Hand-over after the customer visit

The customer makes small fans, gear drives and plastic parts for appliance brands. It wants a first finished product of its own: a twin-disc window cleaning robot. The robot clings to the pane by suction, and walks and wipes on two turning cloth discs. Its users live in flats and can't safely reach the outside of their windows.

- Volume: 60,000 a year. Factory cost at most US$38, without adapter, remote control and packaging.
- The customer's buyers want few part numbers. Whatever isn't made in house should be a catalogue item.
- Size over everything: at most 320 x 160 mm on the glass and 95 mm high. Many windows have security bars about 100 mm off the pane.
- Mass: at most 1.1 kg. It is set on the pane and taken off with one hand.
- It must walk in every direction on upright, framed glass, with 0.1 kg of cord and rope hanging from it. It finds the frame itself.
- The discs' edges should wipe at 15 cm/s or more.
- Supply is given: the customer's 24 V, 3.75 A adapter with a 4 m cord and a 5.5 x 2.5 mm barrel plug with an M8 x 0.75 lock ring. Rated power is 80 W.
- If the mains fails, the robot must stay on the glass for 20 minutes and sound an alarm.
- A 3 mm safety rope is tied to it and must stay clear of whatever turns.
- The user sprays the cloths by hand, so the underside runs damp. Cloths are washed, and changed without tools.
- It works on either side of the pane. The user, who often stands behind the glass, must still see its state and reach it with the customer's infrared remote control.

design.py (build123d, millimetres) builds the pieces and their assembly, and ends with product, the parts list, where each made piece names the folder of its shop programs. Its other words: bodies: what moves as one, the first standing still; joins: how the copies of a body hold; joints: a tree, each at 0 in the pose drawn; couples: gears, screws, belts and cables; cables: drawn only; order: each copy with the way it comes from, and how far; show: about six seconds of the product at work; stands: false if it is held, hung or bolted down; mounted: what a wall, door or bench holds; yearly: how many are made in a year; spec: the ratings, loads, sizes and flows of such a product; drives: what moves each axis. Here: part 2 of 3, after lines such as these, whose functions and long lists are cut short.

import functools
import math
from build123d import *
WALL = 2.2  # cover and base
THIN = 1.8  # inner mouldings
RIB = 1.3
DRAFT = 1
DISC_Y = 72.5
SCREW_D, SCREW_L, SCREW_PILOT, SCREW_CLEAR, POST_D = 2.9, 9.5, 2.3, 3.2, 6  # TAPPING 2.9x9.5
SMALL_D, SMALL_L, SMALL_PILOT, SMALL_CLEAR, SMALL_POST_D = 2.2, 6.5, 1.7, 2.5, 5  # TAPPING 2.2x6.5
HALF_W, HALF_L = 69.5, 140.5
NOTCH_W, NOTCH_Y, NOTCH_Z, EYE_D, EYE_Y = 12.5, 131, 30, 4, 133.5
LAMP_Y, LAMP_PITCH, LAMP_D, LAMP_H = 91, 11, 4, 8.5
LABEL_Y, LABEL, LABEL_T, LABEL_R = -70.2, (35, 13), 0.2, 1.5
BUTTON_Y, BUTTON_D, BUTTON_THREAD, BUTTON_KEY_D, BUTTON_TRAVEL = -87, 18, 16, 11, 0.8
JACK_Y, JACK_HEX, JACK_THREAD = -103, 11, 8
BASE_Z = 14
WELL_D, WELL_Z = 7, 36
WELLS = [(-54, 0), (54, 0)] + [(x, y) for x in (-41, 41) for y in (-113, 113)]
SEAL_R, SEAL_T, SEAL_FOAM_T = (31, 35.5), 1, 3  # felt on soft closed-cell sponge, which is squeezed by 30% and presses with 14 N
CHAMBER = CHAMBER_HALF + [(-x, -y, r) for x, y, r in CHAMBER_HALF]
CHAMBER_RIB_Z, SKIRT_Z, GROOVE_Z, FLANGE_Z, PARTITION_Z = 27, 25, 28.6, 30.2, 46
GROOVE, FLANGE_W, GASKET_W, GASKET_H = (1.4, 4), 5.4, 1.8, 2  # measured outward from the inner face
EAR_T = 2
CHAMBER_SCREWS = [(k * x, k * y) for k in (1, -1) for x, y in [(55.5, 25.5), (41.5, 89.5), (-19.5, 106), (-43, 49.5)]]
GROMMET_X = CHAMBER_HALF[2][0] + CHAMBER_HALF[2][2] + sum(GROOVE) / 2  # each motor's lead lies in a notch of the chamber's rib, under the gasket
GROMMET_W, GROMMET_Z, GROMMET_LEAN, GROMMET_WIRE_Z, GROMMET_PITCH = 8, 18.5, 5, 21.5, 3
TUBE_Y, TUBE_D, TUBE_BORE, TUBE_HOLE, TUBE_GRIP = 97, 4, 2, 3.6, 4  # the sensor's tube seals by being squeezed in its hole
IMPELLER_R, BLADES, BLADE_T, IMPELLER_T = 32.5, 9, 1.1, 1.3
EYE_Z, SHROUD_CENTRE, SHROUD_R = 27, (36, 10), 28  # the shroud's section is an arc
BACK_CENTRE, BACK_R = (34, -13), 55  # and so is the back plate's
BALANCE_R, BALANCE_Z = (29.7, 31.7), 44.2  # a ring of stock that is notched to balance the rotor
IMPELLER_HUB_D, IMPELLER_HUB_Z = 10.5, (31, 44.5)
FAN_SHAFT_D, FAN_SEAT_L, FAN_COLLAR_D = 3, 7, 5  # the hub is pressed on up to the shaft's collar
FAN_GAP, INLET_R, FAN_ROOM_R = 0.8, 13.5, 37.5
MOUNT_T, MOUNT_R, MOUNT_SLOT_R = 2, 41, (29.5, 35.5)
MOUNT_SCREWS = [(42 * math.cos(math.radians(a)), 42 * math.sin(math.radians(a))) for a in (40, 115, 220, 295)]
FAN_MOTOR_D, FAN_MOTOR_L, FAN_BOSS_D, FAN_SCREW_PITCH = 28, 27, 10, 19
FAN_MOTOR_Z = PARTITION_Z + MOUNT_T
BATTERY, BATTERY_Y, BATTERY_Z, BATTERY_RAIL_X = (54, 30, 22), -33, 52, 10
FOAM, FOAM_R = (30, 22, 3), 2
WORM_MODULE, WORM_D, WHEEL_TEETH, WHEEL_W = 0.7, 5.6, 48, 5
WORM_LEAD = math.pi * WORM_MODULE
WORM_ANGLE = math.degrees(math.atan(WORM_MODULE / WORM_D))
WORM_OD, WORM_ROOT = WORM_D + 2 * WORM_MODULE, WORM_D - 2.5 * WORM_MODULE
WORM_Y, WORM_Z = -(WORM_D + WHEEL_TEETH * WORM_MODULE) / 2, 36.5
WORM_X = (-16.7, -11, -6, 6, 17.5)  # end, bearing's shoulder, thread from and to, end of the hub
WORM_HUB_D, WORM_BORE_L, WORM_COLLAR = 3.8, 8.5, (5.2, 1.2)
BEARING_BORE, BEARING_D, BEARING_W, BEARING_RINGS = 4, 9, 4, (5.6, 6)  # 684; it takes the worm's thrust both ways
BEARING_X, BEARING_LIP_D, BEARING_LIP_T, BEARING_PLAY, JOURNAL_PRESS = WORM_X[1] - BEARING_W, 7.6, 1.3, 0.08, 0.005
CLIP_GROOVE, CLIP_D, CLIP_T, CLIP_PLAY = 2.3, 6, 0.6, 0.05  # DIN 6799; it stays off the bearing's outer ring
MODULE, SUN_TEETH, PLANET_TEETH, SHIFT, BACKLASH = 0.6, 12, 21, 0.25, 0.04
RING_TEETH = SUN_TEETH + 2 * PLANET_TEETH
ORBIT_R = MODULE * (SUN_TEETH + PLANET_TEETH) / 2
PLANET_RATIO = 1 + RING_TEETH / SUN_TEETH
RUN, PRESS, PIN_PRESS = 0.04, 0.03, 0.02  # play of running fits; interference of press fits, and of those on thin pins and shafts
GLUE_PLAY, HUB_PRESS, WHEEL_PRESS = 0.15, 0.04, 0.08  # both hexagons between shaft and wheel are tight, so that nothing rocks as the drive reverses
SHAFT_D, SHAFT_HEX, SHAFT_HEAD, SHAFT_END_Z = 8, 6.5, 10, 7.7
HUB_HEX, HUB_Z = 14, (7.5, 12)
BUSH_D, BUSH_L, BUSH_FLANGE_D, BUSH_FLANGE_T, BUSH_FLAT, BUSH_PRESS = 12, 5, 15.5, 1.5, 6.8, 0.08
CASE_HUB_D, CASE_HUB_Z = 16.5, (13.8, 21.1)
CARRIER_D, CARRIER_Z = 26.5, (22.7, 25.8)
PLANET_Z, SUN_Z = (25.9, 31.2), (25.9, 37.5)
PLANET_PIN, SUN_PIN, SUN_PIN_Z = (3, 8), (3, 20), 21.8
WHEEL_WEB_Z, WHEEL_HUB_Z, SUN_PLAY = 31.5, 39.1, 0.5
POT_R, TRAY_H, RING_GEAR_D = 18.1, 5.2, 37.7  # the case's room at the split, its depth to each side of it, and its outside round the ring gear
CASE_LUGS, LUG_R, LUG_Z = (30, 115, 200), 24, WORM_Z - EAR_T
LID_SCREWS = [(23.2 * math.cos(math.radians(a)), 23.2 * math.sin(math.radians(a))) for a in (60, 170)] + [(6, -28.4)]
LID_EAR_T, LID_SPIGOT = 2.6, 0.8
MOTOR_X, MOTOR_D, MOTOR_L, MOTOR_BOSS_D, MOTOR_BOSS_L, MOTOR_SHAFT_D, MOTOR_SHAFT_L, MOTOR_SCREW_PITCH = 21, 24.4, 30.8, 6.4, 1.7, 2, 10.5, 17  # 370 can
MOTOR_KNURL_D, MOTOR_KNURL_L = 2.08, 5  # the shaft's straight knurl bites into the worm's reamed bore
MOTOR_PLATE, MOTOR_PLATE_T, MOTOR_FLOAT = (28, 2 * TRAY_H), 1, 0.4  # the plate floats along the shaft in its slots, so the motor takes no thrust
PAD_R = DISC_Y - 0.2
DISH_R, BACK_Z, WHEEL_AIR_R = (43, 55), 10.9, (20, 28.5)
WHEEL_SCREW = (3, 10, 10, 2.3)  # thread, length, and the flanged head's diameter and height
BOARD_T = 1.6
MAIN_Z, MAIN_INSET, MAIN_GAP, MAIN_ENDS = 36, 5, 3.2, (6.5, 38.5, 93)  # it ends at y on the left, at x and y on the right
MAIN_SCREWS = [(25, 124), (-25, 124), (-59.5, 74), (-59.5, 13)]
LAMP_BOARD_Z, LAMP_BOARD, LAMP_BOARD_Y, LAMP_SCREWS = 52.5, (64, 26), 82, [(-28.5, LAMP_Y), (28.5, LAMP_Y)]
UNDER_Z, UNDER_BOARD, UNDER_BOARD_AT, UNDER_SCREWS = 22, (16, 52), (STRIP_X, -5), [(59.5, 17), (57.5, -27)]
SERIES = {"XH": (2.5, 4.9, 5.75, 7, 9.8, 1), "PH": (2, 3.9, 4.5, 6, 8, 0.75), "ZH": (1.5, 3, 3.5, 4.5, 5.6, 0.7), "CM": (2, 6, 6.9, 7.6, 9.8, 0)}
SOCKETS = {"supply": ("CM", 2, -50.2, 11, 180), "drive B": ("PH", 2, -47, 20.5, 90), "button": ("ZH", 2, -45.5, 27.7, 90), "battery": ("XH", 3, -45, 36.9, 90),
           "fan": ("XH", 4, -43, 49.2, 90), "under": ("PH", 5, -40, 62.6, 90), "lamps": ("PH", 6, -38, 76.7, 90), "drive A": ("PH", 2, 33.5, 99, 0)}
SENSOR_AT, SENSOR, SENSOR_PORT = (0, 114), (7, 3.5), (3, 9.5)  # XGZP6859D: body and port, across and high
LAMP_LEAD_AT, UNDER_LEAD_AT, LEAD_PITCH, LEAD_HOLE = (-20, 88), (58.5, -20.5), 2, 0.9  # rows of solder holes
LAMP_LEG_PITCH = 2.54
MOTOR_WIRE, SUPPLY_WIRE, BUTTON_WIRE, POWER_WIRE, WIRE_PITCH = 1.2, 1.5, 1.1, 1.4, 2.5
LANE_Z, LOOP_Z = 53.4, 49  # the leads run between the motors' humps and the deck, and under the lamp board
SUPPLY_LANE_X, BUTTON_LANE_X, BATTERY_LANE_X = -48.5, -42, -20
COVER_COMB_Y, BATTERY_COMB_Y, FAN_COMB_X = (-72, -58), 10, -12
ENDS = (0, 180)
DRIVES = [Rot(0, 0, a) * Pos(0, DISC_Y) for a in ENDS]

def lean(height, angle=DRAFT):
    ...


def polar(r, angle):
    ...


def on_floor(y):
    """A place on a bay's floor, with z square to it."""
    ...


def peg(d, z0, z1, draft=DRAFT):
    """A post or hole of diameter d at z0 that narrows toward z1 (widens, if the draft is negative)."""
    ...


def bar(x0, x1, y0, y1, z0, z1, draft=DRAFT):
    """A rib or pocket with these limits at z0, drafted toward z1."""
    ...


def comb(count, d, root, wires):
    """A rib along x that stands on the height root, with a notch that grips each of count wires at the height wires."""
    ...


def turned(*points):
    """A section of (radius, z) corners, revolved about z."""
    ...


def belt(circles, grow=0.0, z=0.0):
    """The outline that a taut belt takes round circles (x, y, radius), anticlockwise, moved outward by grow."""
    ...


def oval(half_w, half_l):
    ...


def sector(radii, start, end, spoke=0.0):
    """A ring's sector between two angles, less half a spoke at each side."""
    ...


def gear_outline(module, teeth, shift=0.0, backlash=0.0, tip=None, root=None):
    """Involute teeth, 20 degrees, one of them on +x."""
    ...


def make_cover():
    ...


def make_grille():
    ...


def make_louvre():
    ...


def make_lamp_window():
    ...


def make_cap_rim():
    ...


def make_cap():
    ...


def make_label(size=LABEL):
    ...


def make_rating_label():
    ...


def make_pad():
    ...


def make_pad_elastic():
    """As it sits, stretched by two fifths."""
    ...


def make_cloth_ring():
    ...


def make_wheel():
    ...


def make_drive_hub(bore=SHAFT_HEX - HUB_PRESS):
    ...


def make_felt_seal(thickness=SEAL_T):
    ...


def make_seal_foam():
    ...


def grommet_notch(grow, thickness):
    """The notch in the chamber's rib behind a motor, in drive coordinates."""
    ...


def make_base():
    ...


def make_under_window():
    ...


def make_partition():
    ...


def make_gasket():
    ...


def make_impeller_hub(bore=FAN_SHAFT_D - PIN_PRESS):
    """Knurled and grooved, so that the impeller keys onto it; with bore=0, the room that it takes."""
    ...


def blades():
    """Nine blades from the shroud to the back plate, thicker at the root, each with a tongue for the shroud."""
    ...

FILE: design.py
def make_impeller():
    with BuildPart() as impeller:
        add(blades())
        # back plate, hub and balancing ring
        with BuildSketch(Plane.XZ):
            Polygon((2, EYE_Z), (IMPELLER_R - 0.25, EYE_Z), (IMPELLER_R, PARTITION_Z), (2, PARTITION_Z), align=None)
            with Locations(BACK_CENTRE):
                Circle(BACK_R + IMPELLER_T, mode=Mode.INTERSECT)
                Circle(BACK_R, mode=Mode.SUBTRACT)
            low, high = IMPELLER_HUB_Z
            Polygon((0, low), (IMPELLER_HUB_D / 2 - 1, low), (IMPELLER_HUB_D / 2, low + 3.2), (IMPELLER_HUB_D / 2 - 0.15, high), (0, high), align=None)
            (inner, outer), foot = BALANCE_R, BACK_CENTRE[1] + BACK_R + IMPELLER_T / 2
            Polygon((inner, foot), (outer, foot), (outer - 0.1, BALANCE_Z), (inner + 0.1, BALANCE_Z), align=None)
        revolve(axis=Axis.Z)
        add(make_impeller_hub(0), mode=Mode.SUBTRACT)
    return impeller.part


def make_shroud():
    with BuildPart() as shroud:
        with BuildSketch(Plane.XZ):
            Polygon((0, EYE_Z), (IMPELLER_R - 0.25, EYE_Z), (IMPELLER_R, PARTITION_Z), (0, PARTITION_Z), align=None)
            with Locations(SHROUD_CENTRE):
                Circle(SHROUD_R, mode=Mode.INTERSECT)
                Circle(SHROUD_R - IMPELLER_T, mode=Mode.SUBTRACT)
        revolve(axis=Axis.Z)
        add(blades(), mode=Mode.SUBTRACT)
    return shroud.part


def make_fan_mount():
    top, half_l, half_w = FAN_MOTOR_Z, BATTERY[0] / 2 + 0.2, BATTERY[1] / 2 + 0.2
    near, far, cross_y, post_top = BATTERY_Y + half_w, BATTERY_Y - half_w, BATTERY_Y + 8, BATTERY_Z + 8
    with BuildPart() as mount:
        # plate with ears, a tongue for the battery and six exhaust slots
        with BuildSketch(Plane.XY.offset(PARTITION_Z)):
            Circle(MOUNT_R)
            with Locations(*MOUNT_SCREWS):
                Circle(POST_D / 2 + 0.8)
            with Locations((0, far + 6)):
                RectangleRounded(2 * BATTERY_RAIL_X + 7, 17, 2)
            with PolarLocations(0, 6):
                add(sector(MOUNT_SLOT_R, 10, 70, 5), mode=Mode.SUBTRACT)
            Circle(FAN_BOSS_D / 2 + 0.05, mode=Mode.SUBTRACT)
            with Locations(*MOUNT_SCREWS, (-FAN_SCREW_PITCH / 2, 0), (FAN_SCREW_PITCH / 2, 0)):
                Circle(SCREW_CLEAR / 2, mode=Mode.SUBTRACT)
        extrude(amount=MOUNT_T)
        # spigot in the fan's seat, collar round the motor, ribs
        spigot, collar = FAN_ROOM_R - 0.05, FAN_MOTOR_D / 2 + 0.2
        add(turned((MOUNT_SLOT_R[1] + 0.2, PARTITION_Z), (MOUNT_SLOT_R[1] + 0.3, PARTITION_Z - 2.5), (spigot - 0.5, PARTITION_Z - 2.5), (spigot - 0.05, PARTITION_Z - 1.9), (spigot, PARTITION_Z)))
        add(turned((collar, top), (collar + 0.1, BATTERY_Z), (collar + 1.5, BATTERY_Z), (collar + 1.6, top)))
        with PolarLocations(0, 4, 10, 240):
            add(bar(collar + 0.8, MOUNT_R - 1.5, -RIB / 2, RIB / 2, top, top + 2.5))
        # rails and stops for the battery
        for side in (-1, 1):
            x = side * BATTERY_RAIL_X
            add(bar(x - 0.75, x + 0.75, far - 1, -11.5, top, BATTERY_Z))
            add(bar(x - 2.5, x + 2.5, near, near + THIN, top, post_top))
            add(bar(x - 2.5, x + 2.5, far - THIN, far, top, post_top))
            add(bar(side * half_l, side * (half_l + THIN), cross_y - 2.5, cross_y + 2.5, top, post_top))
        add(bar(-half_l - 1, half_l + 1, cross_y - 0.75, cross_y + 0.75, top, BATTERY_Z))
        with Locations((BATTERY_LANE_X, BATTERY_COMB_Y)):
            add(comb(3, POWER_WIRE, top - 0.5, LANE_Z))
    return mount.part


def make_battery_pad():
    with BuildPart() as pad:
        with BuildSketch():
            RectangleRounded(FOAM[0], FOAM[1], FOAM_R)
        extrude(amount=FOAM[2])
    return pad.part


# ======================================================================== Disc drive
def along_worm(x):
    """A place on the worm's axis, with z along it."""
    return Pos(x, WORM_Y, WORM_Z) * Rot(0, 90, 0)


def tray_body(way, grow):
    """The half of the gear housing below (way -1) or above (1) the worm's axis, grow outside its room."""
    z, half, trough = WORM_Z + way * (TRAY_H + grow), MOTOR_PLATE[0] / 2, WORM_OD / 2 + 0.7 + grow
    x0, x1 = MOTOR_X - 4.7 - grow, MOTOR_X + 2
    with BuildPart() as body:
        add(peg(2 * (POT_R + grow), WORM_Z, z))
        add(bar(WORM_X[1] + BEARING_LIP_T - grow, x0 + 2, WORM_Y - trough, WORM_Y + 9, WORM_Z, z))
        if grow:
            with BuildSketch(Plane.XY.offset(WORM_Z)):
                with Locations(((x0 + x1) / 2, WORM_Y)):
                    RectangleRounded(x1 - x0, 2 * (half + grow), 1.5)
            extrude(amount=z - WORM_Z, taper=DRAFT)
        else:
            add(bar(x0, MOTOR_X - 0.5, WORM_Y - MOTOR_D / 2 - 0.1, WORM_Y + MOTOR_D / 2 + 0.1, WORM_Z, z))
            add(bar(8, x0 + 2, WORM_Y, WORM_Y + MOTOR_D / 2 + 0.1, WORM_Z, z))
        # seat of the worm's bearing, between two lips that bear on its outer ring
        end = WORM_X[0] - 0.6 - grow
        for d, start, stop in [(BEARING_D + 2 * grow, end, WORM_X[1] + 1)] if grow else [(BEARING_LIP_D, end, WORM_X[1] + 2), (BEARING_D, BEARING_X - BEARING_PLAY, WORM_X[1] + BEARING_PLAY)]:
            add(along_worm(0) * peg(d, end - 1, 0, 0) & bar(start, stop, WORM_Y - 8, WORM_Y + 8, WORM_Z, z))
    return body.part


def motor_way(way):
    """The slot for the motor's plate, and the gap for its can."""
    half = MOTOR_PLATE[0] / 2 + 0.1
    return [bar(MOTOR_X - MOTOR_PLATE_T - MOTOR_FLOAT, MOTOR_X + MOTOR_FLOAT, WORM_Y - half, WORM_Y + half, WORM_Z, WORM_Z + way * TRAY_H, 0.6),
            bar(MOTOR_X - MOTOR_FLOAT - 0.2, MOTOR_X + 5, WORM_Y - MOTOR_D / 2 - 0.3, WORM_Y + MOTOR_D / 2 + 0.3, WORM_Z, WORM_Z + way * (TRAY_H + THIN + 1), -DRAFT)]


def ring_gap():
    """The room inside the ring gear's teeth."""
    pitch = MODULE * RING_TEETH / 2
    return gear_outline(MODULE, RING_TEETH, -SHIFT, -2 * BACKLASH, tip=pitch + MODULE * (1.25 - SHIFT), root=pitch - MODULE * 0.9)


def ear_web(place, width, z0, z1):
    """The web from a screw's boss to the housing's wall."""
    x, y = place
    toward = (x, WORM_Y - 5) if y < WORM_Y else polar(POT_R + 1, math.degrees(math.atan2(y, x)))
    return Pos(x, y) * Rot(0, 0, math.degrees(math.atan2(toward[1] - y, toward[0] - x))) * bar(0, math.dist(place, toward), -width / 2, width / 2, z0, z1)


def make_gear_case(seat=BUSH_D):
    lead_in = (BUSH_D - seat) / 2 + 0.3
    floor, shelf, ring_top, carrier_room = CASE_HUB_Z[1], CARRIER_Z[1], WORM_Z - TRAY_H, CARRIER_D + 2
    with BuildPart() as case:
        add(tray_body(-1, THIN))
        add(peg(RING_GEAR_D, ring_top, shelf - THIN))
        add(peg(carrier_room + 2 * THIN + 0.2, shelf, floor - THIN))
        add(peg(CASE_HUB_D + 0.1, floor, CASE_HUB_Z[0], 0.6))
        # lugs for the base, bosses for the lid
        for angle in CASE_LUGS:
            with BuildSketch(Plane.XY.offset(LUG_Z)):
                SlotCenterPoint(polar(LUG_R - 3.5, angle), polar(LUG_R, angle), POST_D + 1)
            extrude(amount=EAR_T)
        for place in LID_SCREWS:
            add(Pos(*place) * peg(SMALL_POST_D, WORM_Z, ring_top - 0.5))
            add(Pos(*place) * peg(SMALL_POST_D, WORM_Z, WORM_Z + LID_SPIGOT, 8))
            add(ear_web(place, 2.4, WORM_Z, ring_top - 0.5))
        add(tray_body(-1, 0), mode=Mode.SUBTRACT)
        add(motor_way(-1), mode=Mode.SUBTRACT)
        # ring gear, room for the carrier, seat for the bushes
        with BuildSketch(Plane.XY.offset(shelf)):
            add(ring_gap())
        extrude(amount=ring_top - shelf, mode=Mode.SUBTRACT)
        add(peg(carrier_room, shelf, floor), mode=Mode.SUBTRACT)
        add(turned((0, CASE_HUB_Z[0]), (BUSH_D / 2 + 0.3, CASE_HUB_Z[0]), (seat / 2, CASE_HUB_Z[0] + lead_in), (seat / 2, floor - lead_in), (BUSH_D / 2 + 0.3, floor), (0, floor)), mode=Mode.SUBTRACT)
        # a ledge beside each bush's flat keeps it from turning
        add(bar(BUSH_FLAT + 0.15, BUSH_FLAT + 1.65, -3, 3, floor - 0.2, floor + 1))
        add(bar(BUSH_FLAT + 0.1, CASE_HUB_D, -2.5, 2.5, CASE_HUB_Z[0] + 0.2, CASE_HUB_Z[0] - 1) & peg(CASE_HUB_D - 0.2, CASE_HUB_Z[0] + 0.2, CASE_HUB_Z[0] - 1))
        with Locations(*[polar(LUG_R, a) for a in CASE_LUGS]):
            add(peg(SCREW_CLEAR, LUG_Z, LUG_Z + EAR_T, 0), mode=Mode.SUBTRACT)
        with Locations(*LID_SCREWS):
            add(peg(SMALL_PILOT, WORM_Z + LID_SPIGOT, ring_top - 0.5, 0), mode=Mode.SUBTRACT)
    return case.part


LID_TOP = WORM_Z + TRAY_H + THIN


def make_gear_lid():
    with BuildPart() as lid:
        add(tray_body(1, THIN))
        for place in LID_SCREWS:
            add(Pos(*place) * peg(SMALL_POST_D + 2.4, WORM_Z, WORM_Z + LID_EAR_T))
            add(ear_web(place, 5, WORM_Z, WORM_Z + LID_EAR_T))
        add(tray_body(1, 0), mode=Mode.SUBTRACT)
        add(motor_way(1), mode=Mode.SUBTRACT)
        # blind bearing for the tip of the sun's pin
        bore, mouth, end = SUN_PIN[0] / 2 + 0.1, WHEEL_HUB_Z + SUN_PLAY, SUN_PIN_Z + SUN_PIN[1] + SUN_PLAY
        add(peg(SUN_PIN[0] + 3.2, LID_TOP - 1, mouth))
        add(turned((0, mouth), (bore + 0.3, mouth), (bore, mouth + 0.3), (bore, end), (0, end)), mode=Mode.SUBTRACT)
        with Locations(*LID_SCREWS):
            add(peg(SMALL_POST_D + 0.15, WORM_Z, WORM_Z + LID_SPIGOT, 8), mode=Mode.SUBTRACT)
            add(peg(SMALL_CLEAR, WORM_Z, WORM_Z + LID_EAR_T, 0), mode=Mode.SUBTRACT)
    return lid.part


def make_motor_plate():
    with BuildPart() as plate:
        with BuildSketch():
            RectangleRounded(MOTOR_PLATE[1] - 0.1, MOTOR_PLATE[0], 1)
            Circle(MOTOR_BOSS_D / 2 + 0.05, mode=Mode.SUBTRACT)
            with GridLocations(0, MOTOR_SCREW_PITCH, 1, 2):
                Circle(SCREW_CLEAR / 2, mode=Mode.SUBTRACT)
        extrude(amount=MOTOR_PLATE_T)
    return plate.part


WORM_TIP = 0.51  # width of the thread's groove at its root
CLIP_X = BEARING_X - CLIP_T


def make_worm():
    end, shoulder, start, stop, hub_end = WORM_X
    journal, hub, outside, root, edge = (BEARING_BORE + JOURNAL_PRESS) / 2, WORM_HUB_D / 2, WORM_OD / 2, WORM_ROOT / 2, 0.3
    bore, collar, neck, clip = MOTOR_SHAFT_D / 2, WORM_COLLAR[0] / 2, shoulder + WORM_COLLAR[1], CLIP_GROOVE / 2
    with BuildPart() as worm:
        # groove for the clip, journal, collar, thread's blank, and hub with the reamed bore
        with BuildSketch(Plane.XZ):
            Polygon((0, end), (journal - edge, end), (journal, end + edge), (journal, CLIP_X - CLIP_PLAY), (clip, CLIP_X - CLIP_PLAY), (clip, BEARING_X), (journal, BEARING_X), (journal, shoulder),
                    (collar, shoulder), (collar, neck), (hub, neck), (hub, start), (outside, start), (outside, stop), (hub, stop), (hub, hub_end),
                    (bore + edge, hub_end), (bore, hub_end - edge), (bore, hub_end - WORM_BORE_L), (0, hub_end - WORM_BORE_L - 0.6), align=None)
        revolve(axis=Axis.Z)
        # one right-hand start, 20 degree flanks
        mouth = WORM_TIP / 2 + lean(outside + 0.2 - root, 20)
        section = Face(Wire.make_polygon([(root, 0, -WORM_TIP / 2), (outside + 0.2, 0, -mouth), (outside + 0.2, 0, mouth), (root, 0, WORM_TIP / 2)]))
        groove = Solid.sweep(section, Edge.make_helix(WORM_LEAD, WORM_LEAD, WORM_D / 2), is_frenet=True)
        for k in range(math.floor(start / WORM_LEAD) - 1, math.ceil(stop / WORM_LEAD) + 1):
            add(Pos(0, 0, (k - 0.25) * WORM_LEAD) * groove, mode=Mode.SUBTRACT)
    return worm.part


def sun_outline(grow=0.0):
    pitch = MODULE * SUN_TEETH / 2
    return gear_outline(MODULE, SUN_TEETH, SHIFT, BACKLASH - 2 * grow, tip=pitch + MODULE * (1 + SHIFT) + grow, root=pitch - MODULE * (1.25 - SHIFT) + grow)


WHEEL_PITCH_R = WORM_MODULE * WHEEL_TEETH / 2
WHEEL_BACKLASH, WHEEL_HELIX_LEAD = 0.05, math.tau * WHEEL_PITCH_R / lean(1, WORM_ANGLE)


def make_worm_wheel(cut=True):
    """With cut=False, the blank before its teeth are hobbed."""
    low, high, tip = WORM_Z - WHEEL_W / 2, WORM_Z + WHEEL_W / 2, WHEEL_PITCH_R + WORM_MODULE
    rim, hub, web = tip - 3.4, 5.9, WHEEL_WEB_Z + THIN
    edge = rim + 1.4 if cut else tip
    twist = 360 * WHEEL_W / WHEEL_HELIX_LEAD
    with BuildPart() as wheel:
        with BuildSketch(Plane.XZ):
            Polygon((SUN_PIN[0] / 2 + 0.1, WHEEL_WEB_Z), (rim + 1.3, WHEEL_WEB_Z), (rim + 1.35, low), (edge, low), (edge, high), (rim + 0.1, high), (rim, web), (hub + 0.1, web),
                    (hub, WHEEL_HUB_Z), (SUN_PIN[0] / 2 + 0.1, WHEEL_HUB_Z), align=None)
        revolve(axis=Axis.Z)
        # spline for the sun
        with BuildSketch(Plane.XY.offset(WHEEL_WEB_Z)):
            add(sun_outline(-PRESS / 2))
        extrude(amount=SUN_Z[1] - WHEEL_WEB_Z, mode=Mode.SUBTRACT)
        if cut:
            # right-hand teeth at the worm's lead angle
            teeth = Solid.extrude_linear_with_rotation(gear_outline(WORM_MODULE, WHEEL_TEETH, 0, WHEEL_BACKLASH), (0, 0, 0), (0, 0, WHEEL_W), twist)
            add(Pos(0, 0, low) * Rot(0, 0, -twist / 2) * teeth - peg(2 * rim + 1.6, low - 1, high + 1, 0))
    return wheel.part


SUN_TIP_D, SUN_EDGE = MODULE * (SUN_TEETH + 2 + 2 * SHIFT), 0.3


def make_sun():
    bore, tip, length = (SUN_PIN[0] + RUN) / 2, SUN_TIP_D / 2, SUN_Z[1] - SUN_Z[0]
    with BuildPart() as sun:
        with BuildSketch():
            add(sun_outline())
        extrude(amount=length)
        # bore for the pin, and lead-in chamfers
        add(turned((bore, 0), (tip - SUN_EDGE, 0), (tip + 0.1, SUN_EDGE + 0.1), (tip + 0.1, length - SUN_EDGE - 0.1), (tip - SUN_EDGE, length), (bore + SUN_EDGE, length), (bore, length - SUN_EDGE)), mode=Mode.INTERSECT)
    return sun.part


def make_planet(bore=PLANET_PIN[0] + RUN):
    with BuildPart() as planet:
        with BuildSketch():
            add(gear_outline(MODULE, PLANET_TEETH, -SHIFT, BACKLASH))
            Circle(bore / 2, mode=Mode.SUBTRACT)
        extrude(amount=PLANET_Z[1] - PLANET_Z[0])
    return planet.part


def make_carrier(pin_hole=PLANET_PIN[0] - PRESS):
    with BuildPart() as carrier:
        with BuildSketch():
            Circle(CARRIER_D / 2)
            RegularPolygon((SHAFT_HEAD + GLUE_PLAY) / 2, 6, major_radius=False, mode=Mode.SUBTRACT)
            with PolarLocations(ORBIT_R, 3):
                Circle(pin_hole / 2, mode=Mode.SUBTRACT)
        extrude(amount=CARRIER_Z[1] - CARRIER_Z[0])
    return carrier.part


SHAFT_THREAD_L, SHAFT_DRILL_L, SHAFT_PILOT_L, SHAFT_PILOT_CONE, SHAFT_LEAD_IN = 9, 10.2, 4.8, 0.87, 0.8


def make_output_shaft():
    r, (under, top) = (SHAFT_D - RUN) / 2, CARRIER_Z
    with BuildPart() as shaft:
        with BuildSketch(Plane.XY.offset(SHAFT_END_Z)):
            RegularPolygon(SHAFT_HEX / 2, 6, major_radius=False)
        extrude(amount=HUB_Z[1] - SHAFT_END_Z)
        corner = SHAFT_HEX / math.sqrt(3)
        add(turned((corner - SHAFT_LEAD_IN, SHAFT_END_Z), (corner + 1, SHAFT_END_Z), (corner + 1, SHAFT_END_Z + SHAFT_LEAD_IN + 1)), mode=Mode.SUBTRACT)
        add(peg(2 * r, HUB_Z[1], under, 0))
        with BuildSketch(Plane.XY.offset(under)):
            RegularPolygon(SHAFT_HEAD / 2, 6, major_radius=False)
        extrude(amount=top - under)
        # M3 for the wheel's screw, seat for the sun's pin
        thread, drilled, pilot = SHAFT_END_Z + SHAFT_THREAD_L, SHAFT_END_Z + SHAFT_DRILL_L, (SUN_PIN[0] - PIN_PRESS) / 2
        add(turned((0, SHAFT_END_Z), (1.75, SHAFT_END_Z), (1.5, SHAFT_END_Z + 0.25), (1.5, thread), (1.25, thread), (1.25, drilled), (0, drilled + 0.75)), mode=Mode.SUBTRACT)
        add(turned((0, top), (0, top - SHAFT_PILOT_L - SHAFT_PILOT_CONE), (pilot, top - SHAFT_PILOT_L), (pilot, top - 0.3), (pilot + 0.3, top)), mode=Mode.SUBTRACT)
    return shaft.part


LAND = 0.1  # the flat that keeps a sinter punch from ending in a knife edge


def make_shaft_bush(bore=SHAFT_D):
    r, outside, land, edge = bore / 2, (BUSH_D + BUSH_PRESS) / 2, SHAFT_D / 2 + LAND, 0.3
    with BuildPart() as bush:
        with BuildSketch(Plane.XZ):
            Polygon((land + edge, 0), (BUSH_FLANGE_D / 2, 0), (BUSH_FLANGE_D / 2, -BUSH_FLANGE_T), (outside, -BUSH_FLANGE_T), (outside, edge - BUSH_L), (outside - LAND, edge - BUSH_L),
                    (outside - LAND - edge, -BUSH_L), (land + edge, -BUSH_L), (land, edge - BUSH_L), (r, edge - BUSH_L), (r, -edge), (land, -edge), align=None)
        revolve(axis=Axis.Z)
        split(bisect_by=Plane.YZ.offset(BUSH_FLAT), keep=Keep.BOTTOM)
    return bush.part


# ======================================================================== Circuit boards
def row(at, count, pitch, angle):
    return [(at[0] + dx, at[1] + dy) for dx, dy in (polar(pitch * (k - (count - 1) / 2), angle) for k in range(count))]


def socket_pins(name):
    series, count, x, y, angle = SOCKETS[name]
    return row((x, y), count, SERIES[series][0], angle)


LAMPS = row((0, LAMP_Y), 3, LAMP_PITCH, 0)
LAMP_LEAD_HOLES, UNDER_LEAD_HOLES = row(LAMP_LEAD_AT, 6, LEAD_PITCH, 270), row(UNDER_LEAD_AT, 5, LEAD_PITCH, 0)


def main_outline():
    left_y, right_x, right_y = MAIN_ENDS
    with BuildSketch() as outline:
        add(Face(belt(oval(HALF_W, HALF_L), -MAIN_INSET)))
        Polygon((-HALF_W, left_y), (0, left_y), (0, right_y), (right_x, right_y), (right_x, HALF_L), (-HALF_W, HALF_L), align=None, mode=Mode.INTERSECT)
        add(Face(belt(CHAMBER, MAIN_GAP)), mode=Mode.SUBTRACT)
        for x, y in WELLS[3::2]:
            SlotCenterPoint((1.1 * x, y + 4), (x, y), WELL_D + 2 * THIN + 1.5, mode=Mode.SUBTRACT)
        with Locations((0, NOTCH_Y + NOTCH_W / 2)):
            Circle(NOTCH_W / 2 + 3, mode=Mode.SUBTRACT)
    return outline.sketch


def lamp_outline():
    with BuildSketch() as outline:
        with Locations((0, LAMP_BOARD_Y)):
            RectangleRounded(*LAMP_BOARD, 2)
    return outline.sketch


def under_outline():
    with BuildSketch() as outline:
        with Locations(UNDER_BOARD_AT):
            RectangleRounded(*UNDER_BOARD, 1.5)
        with Locations(WELLS[1]):
            Circle(WELL_D / 2 + THIN + 0.5, mode=Mode.SUBTRACT)
    return outline.sketch


def bare_board(outline, holes):
    with BuildPart() as board:
        with BuildSketch():
            add(outline)
            for places, d in holes:
                with Locations(*places):
                    Circle(d / 2, mode=Mode.SUBTRACT)
        extrude(amount=BOARD_T)
    return board.part


def make_main_board():
    return bare_board(main_outline(), [(MAIN_SCREWS, SCREW_CLEAR)] + [(socket_pins(name), SERIES[series][5]) for name, (series, *_) in SOCKETS.items() if SERIES[series][5]])


def make_lamp_board():
    return bare_board(lamp_outline(), [(LAMP_SCREWS, SMALL_CLEAR), (LAMP_LEAD_HOLES + [p for at in LAMPS for p in row(at, 2, LAMP_LEG_PITCH, 0)], LEAD_HOLE)])


def make_under_board():
    return bare_board(under_outline(), [(UNDER_SCREWS, SMALL_CLEAR), (UNDER_LEAD_HOLES, LEAD_HOLE)])


# ======================================================================== Bought parts
def make_screw(d, length, head_d, head_h, point):
    """Pan head with a cross recess; point is the length of the tip's cone."""
    tip = d / 10 if point > d / 2 else d / 2 - point
    with BuildPart() as screw:
        with BuildSketch(Plane.XZ):
            Polygon((0, -length), (tip, -length), (d / 2, point - length), (d / 2, 0), (head_d / 2, 0), (head_d / 2, 0.55 * head_h), (0.32 * head_d, head_h), (0, head_h), align=None)
        revolve(axis=Axis.Z)
        with BuildSketch(Plane.XY.offset(head_h)):
            Rectangle(0.5 * head_d, 0.12 * head_d)
            Rectangle(0.12 * head_d, 0.5 * head_d)
        extrude(amount=-0.55 * head_h, mode=Mode.SUBTRACT)
    return screw.part


def make_wheel_screw():
    """Pan head with a wide flange and a cross recess."""
    (d, length, flange_d, height), head_d = WHEEL_SCREW, 5.6
    with BuildPart() as screw:
        add(make_screw(d, length, head_d, height, 0.35))
        add(peg(flange_d, 0, 0.8, 0))
    return screw.part

def make_pin(d, length):
    with BuildPart() as pin:
        Cylinder(d / 2, length, align=(Align.CENTER, Align.CENTER, Align.MIN))
        chamfer(pin.edges().filter_by(GeomType.CIRCLE), d / 10)
    return pin.part


MOTOR_TAGS = [(side * 4.9, -side * 7, -MOTOR_L - 1.5) for side in (-1, 1)]


def make_drive_motor():
    """370 can; its face is z = 0. The shaft shows at the rear, where an anvil takes the force of pressing the worm on."""
    r, boss, bore = MOTOR_D / 2, MOTOR_BOSS_D / 2, MOTOR_SHAFT_D / 2 + 0.02
    with BuildPart() as motor:
        with BuildSketch(Plane.XZ):
            Polygon((bore, MOTOR_BOSS_L), (boss, MOTOR_BOSS_L), (boss, 0), (r - 0.8, 0), (r, -0.8), (r, -MOTOR_L), (boss, -MOTOR_L), (boss, -MOTOR_L - MOTOR_BOSS_L),
                    (bore, -MOTOR_L - MOTOR_BOSS_L), (bore, -MOTOR_L), (10, -MOTOR_L + 1), (10, -4.5), (bore, -4.5), align=None)
        revolve(axis=Axis.Z)
        with GridLocations(0, MOTOR_SCREW_PITCH, 1, 2):
            Hole(1.5, 3.6)
        with Locations(*[(x, y, z + 0.5) for x, y, z in MOTOR_TAGS]):
            Box(0.5, 2, 2)
    return motor.part


def make_drive_rotor():
    """Armature and shaft; the knurl is drawn smooth."""
    r, knurl, pilot = MOTOR_SHAFT_D / 2, MOTOR_KNURL_D / 2, MOTOR_SHAFT_L - 1.5
    with BuildPart() as rotor:
        with BuildSketch(Plane.XZ):
            Polygon((0, MOTOR_SHAFT_L), (r - 0.2, MOTOR_SHAFT_L), (r, MOTOR_SHAFT_L - 0.3), (r, pilot), (knurl, pilot - 0.2), (knurl, pilot - MOTOR_KNURL_L), (r, pilot - MOTOR_KNURL_L),
                    (r, -4.6), (8.5, -4.6), (8.5, -MOTOR_L + 7), (2.5, -MOTOR_L + 7),
                    (2.5, -MOTOR_L + 1), (r, -MOTOR_L + 1), (r, -MOTOR_L - MOTOR_BOSS_L), (0, -MOTOR_L - MOTOR_BOSS_L), align=None)
        revolve(axis=Axis.Z)
    return rotor.part


def make_bearing_ring(inside, outside):
    with BuildPart() as ring:
        with BuildSketch():
            Circle(outside / 2)
            Circle(inside / 2, mode=Mode.SUBTRACT)
        extrude(amount=BEARING_W)
        if outside == BEARING_D:
            chamfer(ring.edges().filter_by(GeomType.CIRCLE).group_by(SortBy.RADIUS)[-1], 0.3)
    return ring.part


def make_clip():
    with BuildPart() as clip:
        with BuildSketch():
            Circle(CLIP_D / 2)
            Circle(CLIP_GROOVE / 2, mode=Mode.SUBTRACT)
            Rectangle(CLIP_D, 0.85 * CLIP_GROOVE, align=(Align.MIN, Align.CENTER), mode=Mode.SUBTRACT)
        extrude(amount=CLIP_T)
    return clip.part


FAN_LEAD_Z = FAN_MOTOR_L - 4


def make_fan_motor():
    """Brushless, with its driver under the end cap; its face is z = 0 and the shaft points to -z.
    The shaft shows at the rear, where an anvil takes the force of pressing the impeller on."""
    r, bore, rear = FAN_MOTOR_D / 2, FAN_COLLAR_D / 2 + 0.02, FAN_SHAFT_D / 2 + 0.02
    with BuildPart() as motor:
        with BuildSketch(Plane.XZ):
            Polygon((bore, -2), (FAN_BOSS_D / 2 - 0.3, -2), (FAN_BOSS_D / 2, -1.7), (FAN_BOSS_D / 2, 0), (r - 0.5, 0), (r, 0.5), (r, FAN_MOTOR_L - 1), (r - 1, FAN_MOTOR_L), (rear, FAN_MOTOR_L),
                    (rear, FAN_MOTOR_L - 6), (6.5, FAN_MOTOR_L - 6), (6.5, 3), (bore, 3), align=None)
        revolve(axis=Axis.Z)
        with GridLocations(FAN_SCREW_PITCH, 0, 2, 1):
            add(peg(3, 0, 5, 0), mode=Mode.SUBTRACT)
        with Locations((0, r - 1, FAN_LEAD_Z)):
            Box(10, 3, 3)
    return motor.part


def make_fan_rotor():
    """Magnet and shaft."""
    r, collar, stop = FAN_SHAFT_D / 2, FAN_COLLAR_D / 2, IMPELLER_HUB_Z[1] - FAN_MOTOR_Z
    end = stop - FAN_SEAT_L
    with BuildPart() as rotor:
        with BuildSketch(Plane.XZ):
            Polygon((0, end), (r - 0.2, end), (r, end + 0.4), (r, stop), (collar, stop), (collar, 3.1), (6, 3.1), (6, FAN_MOTOR_L - 6.1),
                    (r, FAN_MOTOR_L - 6.1), (r, FAN_MOTOR_L), (0, FAN_MOTOR_L), align=None)
        revolve(axis=Axis.Z)
    return rotor.part


def make_battery():
    with BuildPart() as battery:
        Box(*BATTERY, align=(Align.CENTER, Align.CENTER, Align.MIN))
        fillet(battery.edges(), 1.5)
    return battery.part


BUTTON_DEPTH, BUTTON_BEZEL_H, BUTTON_NUT, JACK_DEPTH, JACK_FLANGE_H, JACK_NUT = 9, 1.5, (18, 2.5), 9, 1.2, (10, 2)


def make_button():
    """16 mm panel button with a short body; the panel's face is z = 0."""
    r, bore = BUTTON_THREAD / 2, BUTTON_KEY_D / 2 + 0.05
    with BuildPart() as button:
        with BuildSketch(Plane.XZ):
            Polygon((0, -BUTTON_DEPTH), (r - 1, -BUTTON_DEPTH), (r - 1, -6.5), (r, -6.5), (r, 0), (BUTTON_D / 2, 0), (BUTTON_D / 2, 0.4), (bore + 1.2, BUTTON_BEZEL_H), (bore, BUTTON_BEZEL_H),
                    (bore, -2), (bore + 0.8, -2), (bore + 0.8, -3 - BUTTON_TRAVEL), (0, -3 - BUTTON_TRAVEL), align=None)
        revolve(axis=Axis.Z)
        with Locations((0, 0, -BUTTON_DEPTH - 1)):
            with GridLocations(0, 2, 1, 2):
                Box(2, 0.5, 2)
    return button.part


def make_button_key():
    r, top = BUTTON_KEY_D / 2, BUTTON_BEZEL_H + 0.3
    with BuildPart() as key:
        with BuildSketch(Plane.XZ):
            Polygon((0, -3), (r + 0.7, -3), (r + 0.7, -2), (r, -2), (r, top - 0.3), (r - 0.3, top), (0, top), align=None)
        revolve(axis=Axis.Z)
    return key.part


def make_panel_nut(thread, across, height):
    with BuildPart() as nut:
        with BuildSketch():
            RegularPolygon(across / 2, 6, major_radius=False)
            Circle(thread / 2, mode=Mode.SUBTRACT)
        extrude(amount=-height)
    return nut.part


PLUG_BARREL, JACK_NOSE, PLUG_AXIS_Z, PLUG_L = (5.5, 9.5), 4, 12.5, 17


def make_jack():
    """Locking socket for a 5.5 x 2.5 barrel; the panel's face is z = 0."""
    r, bottom = JACK_THREAD / 2, JACK_NOSE - PLUG_BARREL[1]
    with BuildPart() as jack:
        with BuildSketch(Plane.XZ):
            Polygon((0, -JACK_DEPTH), (r - 0.7, -JACK_DEPTH), (r - 0.7, -6), (r, -6), (r, 0), (JACK_HEX / 2 + 1, 0), (JACK_HEX / 2 + 1, JACK_FLANGE_H - 0.6), (JACK_HEX / 2 - 0.1, JACK_FLANGE_H), (r, JACK_FLANGE_H),
                    (r, JACK_NOSE), (PLUG_BARREL[0] / 2 + 0.03, JACK_NOSE), (PLUG_BARREL[0] / 2 + 0.03, bottom - 0.3), (1.25, bottom - 0.3), (1.25, 1), (0, 2), align=None)
        revolve(axis=Axis.Z)
        # spanner flats on the flange
        with BuildSketch():
            RegularPolygon(JACK_HEX / 2, 6, major_radius=False)
        extrude(amount=JACK_DEPTH, both=True, mode=Mode.INTERSECT)
        with Locations((0, 0, -JACK_DEPTH - 1)):
            with GridLocations(0, 2.5, 1, 2):
                Box(2, 0.5, 2)
    return jack.part


def make_plug():
    """Angled barrel plug, in the jack's coordinates; its cord leaves toward -y."""
    r = 3.2
    with BuildPart() as plug:
        with BuildSketch(Plane.XZ):
            Polygon((1.27, JACK_NOSE - PLUG_BARREL[1]), (PLUG_BARREL[0] / 2, JACK_NOSE - PLUG_BARREL[1]), (PLUG_BARREL[0] / 2, JACK_NOSE), (3.7, JACK_NOSE), (3.7, JACK_NOSE + 0.8), (r, JACK_NOSE + 0.8),
                    (r, JACK_NOSE + 2), (3.7, JACK_NOSE + 2), (3.7, PLUG_AXIS_Z + 2.4), (2.6, PLUG_AXIS_Z + 3.6), (0, PLUG_AXIS_Z + 3.6), (0, 2.5), (1.27, 2.5), align=None)
        revolve(axis=Axis.Z)
        # handle and ribbed strain relief
        ribs = [(radius - 0.1 * k, 10 + 1.75 * k + step) for k in range(4) for radius, step in ((1.9, 0), (1.9, 0.6), (2.6, 0.6), (2.6, 1.75))]
        add(Pos(0, 0, PLUG_AXIS_Z) * Rot(90, 0, 0) * turned((0, 0), (r, 0), (r, 9), (r - 0.4, 10), *ribs, (0, PLUG_L)))
    return plug.part


def make_lock_ring():
    with BuildPart() as ring:
        with BuildSketch(Plane.XZ):
            Polygon((JACK_THREAD / 2, JACK_FLANGE_H + 0.3), (5, JACK_FLANGE_H + 0.3), (5, JACK_NOSE + 1.4), (4.5, JACK_NOSE + 1.9), (3.3, JACK_NOSE + 1.9), (3.3, JACK_NOSE + 0.8),
                    (JACK_THREAD / 2, JACK_NOSE + 0.8), align=None)
        revolve(axis=Axis.Z)
    return ring.part


def make_lamp():
    """Flat-topped lamp; it stands on z = 0."""
    with BuildPart() as lamp:
        add(turned((0, 0), (LAMP_D / 2 + 0.4, 0), (LAMP_D / 2 + 0.4, 1), (LAMP_D / 2, 1), (LAMP_D / 2, LAMP_H - 0.3), (LAMP_D / 2 - 0.3, LAMP_H), (0, LAMP_H)))
        with GridLocations(LAMP_LEG_PITCH, 0, 2, 1):
            Box(0.5, 0.5, BOARD_T + 1, align=(Align.CENTER, Align.CENTER, Align.MAX))
    return lamp.part


def make_grommet():
    """Moulded onto a motor's lead; its tongue is wider than the notch, and the gasket closes over it. In drive coordinates."""
    tongue, cheek, half = 1.6, 1, GROMMET_W / 2 + 1.2
    with BuildPart() as grommet:
        add(grommet_notch(0.2, tongue))
        for side in (-1, 1):
            x = GROMMET_X + side * tongue / 2
            add(bar(x, x + side * cheek, WORM_Y - half, WORM_Y + half, GROMMET_Z - 1.2, SKIRT_Z - 0.3, 0))
        with BuildSketch(Plane.YZ.offset(GROMMET_X)):
            with Locations((WORM_Y, GROMMET_WIRE_Z)):
                with GridLocations(GROMMET_PITCH, 0, 2, 1):
                    Circle(MOTOR_WIRE / 2)
        extrude(amount=tongue + cheek, both=True, mode=Mode.SUBTRACT)
    return grommet.part


def make_sensor_tube():
    """From the partition's socket over to the sensor's port; the top of the port is z = 0."""
    half = (SENSOR_AT[1] - TUBE_Y) / 2
    with BuildPart() as tube:
        with BuildSketch(Plane.XY):
            with Locations((0, half)):
                Circle(TUBE_D / 2)
                Circle(TUBE_BORE / 2, mode=Mode.SUBTRACT)
        revolve(axis=Axis.X, revolution_arc=180)
        for y, length in ((half, SENSOR_PORT[1] - SENSOR[1] - 1.5), (-half, TUBE_GRIP + 2)):
            with BuildSketch(Plane.XY):
                with Locations((0, y)):
                    Circle(TUBE_D / 2)
                    Circle(TUBE_BORE / 2, mode=Mode.SUBTRACT)
            extrude(amount=-length)
    return tube.part


def make_socket(series, count):
    """Top-entry header, keyed by a slot in one wall; it stands on z = 0 with its row along x."""
    pitch, extra, width, height, _, hole = SERIES[series]
    length = (count - 1) * pitch + extra
    with BuildPart() as socket:
        Box(length, width, height, align=(Align.CENTER, Align.CENTER, Align.MIN))
        with Locations((0, 0, 2)):
            Box(length - 1.5, width - 1.5, height, align=(Align.CENTER, Align.CENTER, Align.MIN), mode=Mode.SUBTRACT)
            Box(1.2, width, height, align=(Align.CENTER, Align.MIN, Align.MIN), mode=Mode.SUBTRACT)
        if hole:
            with GridLocations(pitch, 0, count, 1):
                Box(0.6 * hole, 0.6 * hole, BOARD_T + 1.6, align=(Align.CENTER, Align.CENTER, Align.MAX))
    return socket.part


def make_lead_plug(series, count):
    pitch, extra, width, _, top, _ = SERIES[series]
    length = (count - 1) * pitch + extra
    with BuildPart() as plug:
        with Locations((0, 0, 2)):
            Box(length - 1.48, width - 1.48, top - 2, align=(Align.CENTER, Align.CENTER, Align.MIN))
            Box(1.1, width / 2, top - 2, align=(Align.CENTER, Align.MIN, Align.MIN))
        with Locations((0, 0, top)):
            Box(length, width - 1.48, 1, align=(Align.CENTER, Align.CENTER, Align.MAX))
    return plug.part


def make_sensor():
    with BuildPart() as sensor:
        Box(SENSOR[0], SENSOR[0], SENSOR[1], align=(Align.CENTER, Align.CENTER, Align.MIN))
        add(peg(SENSOR_PORT[0], SENSOR[1], SENSOR_PORT[1], 3))
    return sensor.part


# ======================================================================== Assembly
GLASS = Location((0, 0, DISC_Y + PAD_R), (90, 0, 0))  # body coordinates on the upright pane
UNITS = [GLASS * drive for drive in DRIVES]
FLIP = Rot(180, 0, 0)
PLANETS = [Rot(0, 0, a) * Pos(ORBIT_R, 0) for a in (0, 120, 240)]
BUTTON, JACK = GLASS * on_floor(BUTTON_Y), GLASS * on_floor(JACK_Y)
MOTOR = Pos(MOTOR_X, WORM_Y, WORM_Z) * Rot(0, -90, 0)
MAIN_TOP = MAIN_Z + BOARD_T
SOCKET = {name: GLASS * Pos(x, y, MAIN_TOP) * Rot(0, 0, angle) for name, (_, _, x, y, angle) in SOCKETS.items()}
PH2 = ("drive A", "drive B")


def at_height(places, z, turn=Rot()):
    return [GLASS * Pos(x, y, z) * turn for x, y in places]


if __name__ == "__main__":
    grille, louvre, pad, ring, wheel, hub, seal = make_grille(), make_louvre(), make_pad(), make_cloth_ring(), make_wheel(), make_drive_hub(), make_felt_seal()
    case, lid, plate, worm, worm_wheel, sun, planet = make_gear_case(), make_gear_lid(), make_motor_plate(), make_worm(), make_worm_wheel(), make_sun(), make_planet()
    carrier, shaft, bush, motor, rotor = make_carrier(), make_output_shaft(), make_shaft_bush(), make_drive_motor(), make_drive_rotor()
    screw, small_screw = make_screw(SCREW_D, SCREW_L, 5.5, 2.4, 2.3), make_screw(SMALL_D, SMALL_L, 4.2, 1.8, 1.75)
    motor_screw, fan_screw = [make_screw(3, length, 5.6, 2.4, 0.35) for length in (4, 6)]
    planet_pin, sun_pin, lamp, grommet = make_pin(*PLANET_PIN), make_pin(*SUN_PIN), make_lamp(), make_grommet()
    small_socket, small_plug, wheel_screw, elastic, seal_foam = make_socket("PH", 2), make_lead_plug("PH", 2), make_wheel_screw(), make_pad_elastic(), make_seal_foam()
    inner_ring, outer_ring, clip = make_bearing_ring(BEARING_BORE, BEARING_RINGS[0]), make_bearing_ring(BEARING_RINGS[1], BEARING_D), make_clip()
    assembly = Compound(children=[
        GLASS * make_base(),  # Base-1
        GLASS * make_cover(),  # Cover-1
        *[GLASS * Rot(0, 0, a) * grille for a in ENDS],  # Grille
        *[GLASS * Rot(0, 0, a) * louvre for a in ENDS],  # Louvre
        GLASS * on_floor(LAMP_Y) * make_lamp_window(),  # Lamp window-1
        GLASS * make_cap_rim(),  # Cap rim-1
        GLASS * make_cap(),  # Cap-1
        GLASS * on_floor(LABEL_Y) * make_label(),  # Warning label-1
        GLASS * Pos(0, 0, BASE_Z - LABEL_T) * make_rating_label(),  # Rating label-1
        GLASS * Pos(0, 0, BASE_Z) * make_under_window(),  # Under window-1
        BUTTON * make_button(),  # Button-1
        BUTTON * make_button_key(),  # Button key-1
        BUTTON * Pos(0, 0, -WALL) * make_panel_nut(BUTTON_THREAD, *BUTTON_NUT),  # Button nut-1
        JACK * make_jack(),  # Jack-1
        JACK * Pos(0, 0, -WALL) * make_panel_nut(JACK_THREAD, *JACK_NUT),  # Jack nut-1
        JACK * make_plug(),  # Power plug-1
        JACK * make_lock_ring(),  # Plug lock ring-1
        *[place * screw for place in at_height(WELLS, WELL_Z, FLIP)],  # Housing screw
        *[unit * pad for unit in UNITS],  # Pad
        *[unit * elastic for unit in UNITS],  # Pad elastic
        *[unit * ring for unit in UNITS],  # Cloth ring
        *[unit * wheel for unit in UNITS],  # Wheel
        *[unit * hub for unit in UNITS],  # Drive hub
        *[unit * Pos(0, 0, HUB_Z[0] - THIN) * FLIP * wheel_screw for unit in UNITS],  # Wheel screw
        *[unit * Pos(0, 0, BACK_Z) * seal for unit in UNITS],  # Felt seal
        *[unit * Pos(0, 0, BACK_Z + SEAL_T) * seal_foam for unit in UNITS],  # Seal foam
        *[unit * case for unit in UNITS],  # Gear case
        *[unit * lid for unit in UNITS],  # Gear lid
        *[unit * place * bush for unit in UNITS for place in (Pos(0, 0, CASE_HUB_Z[0] - BUSH_FLANGE_T) * FLIP, Pos(0, 0, CASE_HUB_Z[1] + BUSH_FLANGE_T))],  # Shaft bush
        *[unit * shaft for unit in UNITS],  # Output shaft
        *[unit * Pos(0, 0, CARRIER_Z[0]) * carrier for unit in UNITS],  # Carrier
        *[unit * place * Pos(0, 0, CARRIER_Z[0] + 0.1) * planet_pin for unit in UNITS for place in PLANETS],  # Planet pin
        *[unit * place * Pos(0, 0, PLANET_Z[0]) * planet for unit in UNITS for place in PLANETS],  # Planet
        *[unit * Pos(0, 0, SUN_Z[0]) * sun for unit in UNITS],  # Sun
        *[unit * worm_wheel for unit in UNITS],  # Worm wheel
        *[unit * Pos(0, 0, SUN_PIN_Z) * sun_pin for unit in UNITS],  # Sun pin
        *[unit * along_worm(0) * worm for unit in UNITS],  # Worm
        *[unit * along_worm(BEARING_X) * inner_ring for unit in UNITS],  # Worm bearing inner
        *[unit * along_worm(BEARING_X) * outer_ring for unit in UNITS],  # Worm bearing outer
        *[unit * along_worm(CLIP_X) * clip for unit in UNITS],  # Worm clip
        *[unit * MOTOR * motor for unit in UNITS],  # Drive motor
        *[unit * MOTOR * rotor for unit in UNITS],  # Drive rotor
        *[unit * MOTOR * plate for unit in UNITS],  # Motor plate
        *[unit * MOTOR * Pos(0, side * MOTOR_SCREW_PITCH / 2, MOTOR_PLATE_T) * motor_screw for unit in UNITS for side in (-1, 1)],  # Motor screw
        *[unit * Pos(x, y, WORM_Z + LID_EAR_T) * small_screw for unit in UNITS for x, y in LID_SCREWS],  # Lid screw
        *[unit * Pos(*polar(LUG_R, a), LUG_Z + EAR_T) * screw for unit in UNITS for a in CASE_LUGS],  # Drive screw
        GLASS * make_partition(),  # Partition-1
        GLASS * Pos(0, 0, GROOVE_Z - GASKET_H) * make_gasket(),  # Gasket-1
        *[unit * grommet for unit in UNITS],  # Grommet
        *[place * screw for place in at_height(CHAMBER_SCREWS, FLANGE_Z)],  # Partition screw
        GLASS * make_fan_mount(),  # Fan mount-1
        GLASS * Pos(0, 0, FAN_MOTOR_Z) * make_fan_motor(),  # Fan motor-1
        GLASS * Pos(0, 0, FAN_MOTOR_Z) * make_fan_rotor(),  # Fan rotor-1
        GLASS * make_impeller_hub(),  # Impeller hub-1
        GLASS * make_impeller(),  # Impeller-1
        GLASS * make_shroud(),  # Shroud-1
        *[place * fan_screw for place in at_height(row((0, 0), 2, FAN_SCREW_PITCH, 0), PARTITION_Z, FLIP)],  # Fan motor screw
        *[place * screw for place in at_height(MOUNT_SCREWS, FAN_MOTOR_Z)],  # Mount screw
        GLASS * Pos(0, BATTERY_Y, BATTERY_Z) * make_battery(),  # Battery-1
        GLASS * Pos(0, BATTERY_Y, BATTERY_Z + BATTERY[2]) * make_battery_pad(),  # Battery pad-1
        GLASS * Pos(0, 0, MAIN_Z) * make_main_board(),  # Main board-1
        GLASS * Pos(0, 0, LAMP_BOARD_Z) * make_lamp_board(),  # Lamp board-1
        GLASS * Pos(0, 0, UNDER_Z) * make_under_board(),  # Under board-1
        *[place * screw for place in at_height(MAIN_SCREWS, MAIN_TOP)],  # Main board screw
        *[place * small_screw for place in at_height(LAMP_SCREWS, LAMP_BOARD_Z, FLIP) + at_height(UNDER_SCREWS, UNDER_Z + BOARD_T)],  # Board screw
        GLASS * Pos(*LAMPS[0], LAMP_BOARD_Z + BOARD_T) * lamp,  # Blue lamp-1
        GLASS * Pos(*LAMPS[1], LAMP_BOARD_Z + BOARD_T) * lamp,  # Red lamp-1
        GLASS * Pos(*LAMPS[2], LAMP_BOARD_Z + BOARD_T) * lamp,  # Green lamp-1
        GLASS * Pos(*SENSOR_AT, MAIN_TOP) * make_sensor(),  # Pressure sensor-1
        GLASS * Pos(0, (SENSOR_AT[1] + TUBE_Y) / 2, MAIN_TOP + SENSOR_PORT[1]) * make_sensor_tube(),  # Sensor tube-1
        *[SOCKET[name] * small_socket for name in PH2],  # PH2 socket
        *[SOCKET[name] * small_plug for name in PH2],  # PH2 plug
        SOCKET["button"] * make_socket("ZH", 2),  # ZH2 socket-1
        SOCKET["button"] * make_lead_plug("ZH", 2),  # ZH2 plug-1
        SOCKET["under"] * make_socket("PH", 5),  # PH5 socket-1
        SOCKET["under"] * make_lead_plug("PH", 5),  # PH5 plug-1
        SOCKET["lamps"] * make_socket("PH", 6),  # PH6 socket-1
        SOCKET["lamps"] * make_lead_plug("PH", 6),  # PH6 plug-1
        SOCKET["supply"] * make_socket("CM", 2),  # CM2 socket-1
        SOCKET["supply"] * make_lead_plug("CM", 2),  # CM2 plug-1
        SOCKET["battery"] * make_socket("XH", 3),  # XH3 socket-1
        SOCKET["battery"] * make_lead_plug("XH", 3),  # XH3 plug-1
        SOCKET["fan"] * make_socket("XH", 4),  # XH4 socket-1
        SOCKET["fan"] * make_lead_plug("XH", 4),  # XH4 plug-1
    ])


# ======================================================================== Product
def spot(x, y, z, place=GLASS):
    return [round(v, 3) for v in (place * Pos(x, y, z)).position]


def way(x, y, z, place=GLASS):
    return [round(v, 4) for v in (Rot(*place.orientation) * Pos(x, y, z)).position]


OUT, IN = way(0, 0, 1), way(0, 0, -1)  # away from the glass, and toward it


def copies(name, first, last=None):
    return [f"{name}-{k}" for k in range(first, (last or first) + 1)]


def put(names, direction=None, travel=40):
    step = {"put": [names] if isinstance(names, str) else names}
    return {**step, "from": direction, "travel": travel} if direction else step


def made(folder, material, finish, **more):
    return {"folder": folder, "material": material, "finish": finish, **more}


def bought(name, material, finish, grams, **more):
    return {"bought": name, "material": material, "finish": finish, "grams": grams, **more}


def thread(male, d, pitch, start, end):
    return {"male": male, "d": d, "pitch": pitch, "from": list(start), "to": list(end)}


def lead(d, colours, corners, radius=None):
    """Wires side by side. Each corner is (x, y, z), or has as a fourth value the step from wire to wire where that changes."""
    radius, cables = radius or 3.6 * d, []
    for k, colour in enumerate(colours):
        points, step = [], Vector()
        for corner in corners:
            step = Vector(corner[3]) if len(corner) > 3 else step
            points.append(Vector(*corner[:3]) + step * (k - (len(colours) - 1) / 2))
        legs = [(b - a).normalized() for a, b in zip(points, points[1:])]
        through = [(points[0], legs[0])]
        for point, before, after in zip(points[1:], legs, legs[1:]):
            back = radius * math.tan(math.radians(before.get_angle(after)) / 2)
            through += [(point - before * back, before), (point + after * back, after)]
        through.append((points[-1], legs[-1]))
        cables.append({"d": d, "finish": colour, "through": [["body", spot(*p), way(*t)] for p, t in through]})
    return cables


def plug_top(name):
    series, _, x, y, _ = SOCKETS[name]
    return x, y, MAIN_TOP + SERIES[series][4]


SIDES = [("A", 1), ("B", 2)]
MOTOR_RPM, MOTOR_TORQUE, WORM_FRICTION, PLANET_EFFICIENCY = 6000, 0.011, 0.09, 0.96  # brass on acetal, greased
RATIO = WHEEL_TEETH * PLANET_RATIO
EFFICIENCY = PLANET_EFFICIENCY * lean(1, WORM_ANGLE) / lean(1, WORM_ANGLE + math.degrees(math.atan(WORM_FRICTION / math.cos(math.radians(20)))))
# A pad pressed with 34.5 N takes 1.1 N m at a friction of 0.5, and its seal 0.15 N m
DISC_TORQUE = math.floor(10 * MOTOR_TORQUE * RATIO * EFFICIENCY) / 10
DRIVE_MOTOR = "DC motor RS-370 24 V 7 W, 6000 rpm at 11 mN m, knurled shaft"
FAN_MOTOR = "brushless fan motor 28 x 27 with speed-regulating driver, 12-24 V 65 W, 2.7 A at most, wound for 28000 rpm from 16 V"
PUSH_BUTTON, POWER_PLUG = "push button switch 16 mm, momentary, short body, 24 V 2 A", "angled DC plug 5.5x2.5 with lock ring, on the 24 V 3.75 A adapter's cord"
CONNECTORS = [("PH2", k) for k in (1, 2)] + [(kind, 1) for kind in ("ZH2", "PH5", "PH6", "CM2", "XH3", "XH4")]
COVER_PLUGS = ("CM2", "ZH2", "PH6")
MAKES = {"PH": "JST PH", "XH": "JST XH", "ZH": "JST ZH", "CM": "Molex CLIK-Mate 2.0, 4 A,"}
LAMP_COPIES = ["Blue lamp-1", "Red lamp-1", "Green lamp-1"]

pieces = {
    "Base": made("base", "ABS", "black plastic"),
    "Cover": made("cover", "ABS", "white plastic"),
    "Grille": made("grille", "ABS", "#2b2b2e plastic"),
    "Louvre": made("louvre", "ABS", "#2b2b2e plastic"),
    "Lamp window": made("lamp_window", "PC", "#17171a plastic"),
    "Cap rim": made("cap_rim", "ABS", "chrome"),
    "Cap": made("cap", "PC", "#141416 plastic"),
    "Warning label": made("warning_label", "PET", "black plastic"),
    "Rating label": made("rating_label", "PET", "#d8d8da plastic"),
    "Under window": made("under_window", "PC", "#b4b4ba plastic"),
    "Pad": made("pad", "fabric", "#bdbbbb fabric"),  # a sewn bonnet whose hem is gathered by its elastic, drawn smooth as it sits on its ring
    "Cloth ring": made("cloth_ring", "PP", "dark grey plastic"),
    "Wheel": made("wheel", "ABS", "black plastic"),
    "Drive hub": made("drive_hub", "sintered stainless steel", "steel"),
    "Felt seal": made("felt_seal", "felt", "dark grey felt"),
    "Seal foam": made("seal_foam", "foam", "black foam"),  # drawn at its free thickness
    "Gear case": made("gear_case", "PA6-GF30", "dark grey plastic"),
    "Gear lid": made("gear_lid", "PA6-GF30", "dark grey plastic"),
    "Shaft bush": made("shaft_bush", "sintered bronze", "bronze"),
    "Output shaft": made("output_shaft", "stainless steel 304", "steel", threads=[thread(False, 3, 0.5, (0, 0, SHAFT_END_Z), (0, 0, SHAFT_END_Z + SHAFT_THREAD_L))]),
    "Carrier": made("carrier", "sintered steel", "steel"),
    "Planet": made("planet", "sintered steel", "steel"),  # hardened; the oil in its pores feeds its pin
    "Sun": made("sun", "free-cutting steel 11SMnPb30", "steel"),  # case-hardened, and greased on its pin
    "Worm wheel": made("worm_wheel", "acetal (POM)", "white plastic"),
    "Worm": made("worm", "brass C360", "brass"),
    "Motor plate": made("motor_plate", "galvanised steel DX51D", "zinc steel"),
    "Partition": made("partition", "ABS", "black plastic"),
    "Gasket": made("gasket", "silicone", "#d9d4c8 rubber"),
    "Fan mount": made("fan_mount", "PA6-GF30", "black plastic"),
    "Impeller hub": made("impeller_hub", "brass C360", "brass"),
    "Impeller": made("impeller", "PA6-GF30", "grey plastic"),
    "Shroud": made("shroud", "PA6-GF30", "grey plastic"),
    "Battery pad": made("battery_pad", "foam", "black foam"),
    "Main board": made("main_board", "FR4", "green plastic"),
    "Lamp board": made("lamp_board", "FR4", "black plastic"),
    "Under board": made("under_board", "FR4", "green plastic"),
    "Drive motor": bought(DRIVE_MOTOR, "steel", "zinc steel", 36, threads=[thread(False, 3, 0.5, (0, y, 0), (0, y, -3.6)) for y in (-MOTOR_SCREW_PITCH / 2, MOTOR_SCREW_PITCH / 2)]),
    "Drive rotor": bought(DRIVE_MOTOR, "steel", "steel", 18),
    "Fan motor": bought(FAN_MOTOR, "steel", "zinc steel", 62, threads=[thread(False, 3, 0.5, (x, 0, 0), (x, 0, 5)) for x in (-FAN_SCREW_PITCH / 2, FAN_SCREW_PITCH / 2)]),
    "Fan rotor": bought(FAN_MOTOR, "steel", "steel", 18),
    "Battery": bought("lithium polymer battery 4S 14.8 V 750 mAh 5C with balancing protection board and thermistor", "lithium polymer", "#2a62b8 plastic", 72),
    "Button": bought(PUSH_BUTTON, "stainless steel", "chrome", 6, threads=[thread(True, BUTTON_THREAD, 1, (0, 0, 0), (0, 0, -6.5))]),
    "Button key": bought(PUSH_BUTTON, "PC", "white plastic", 1),
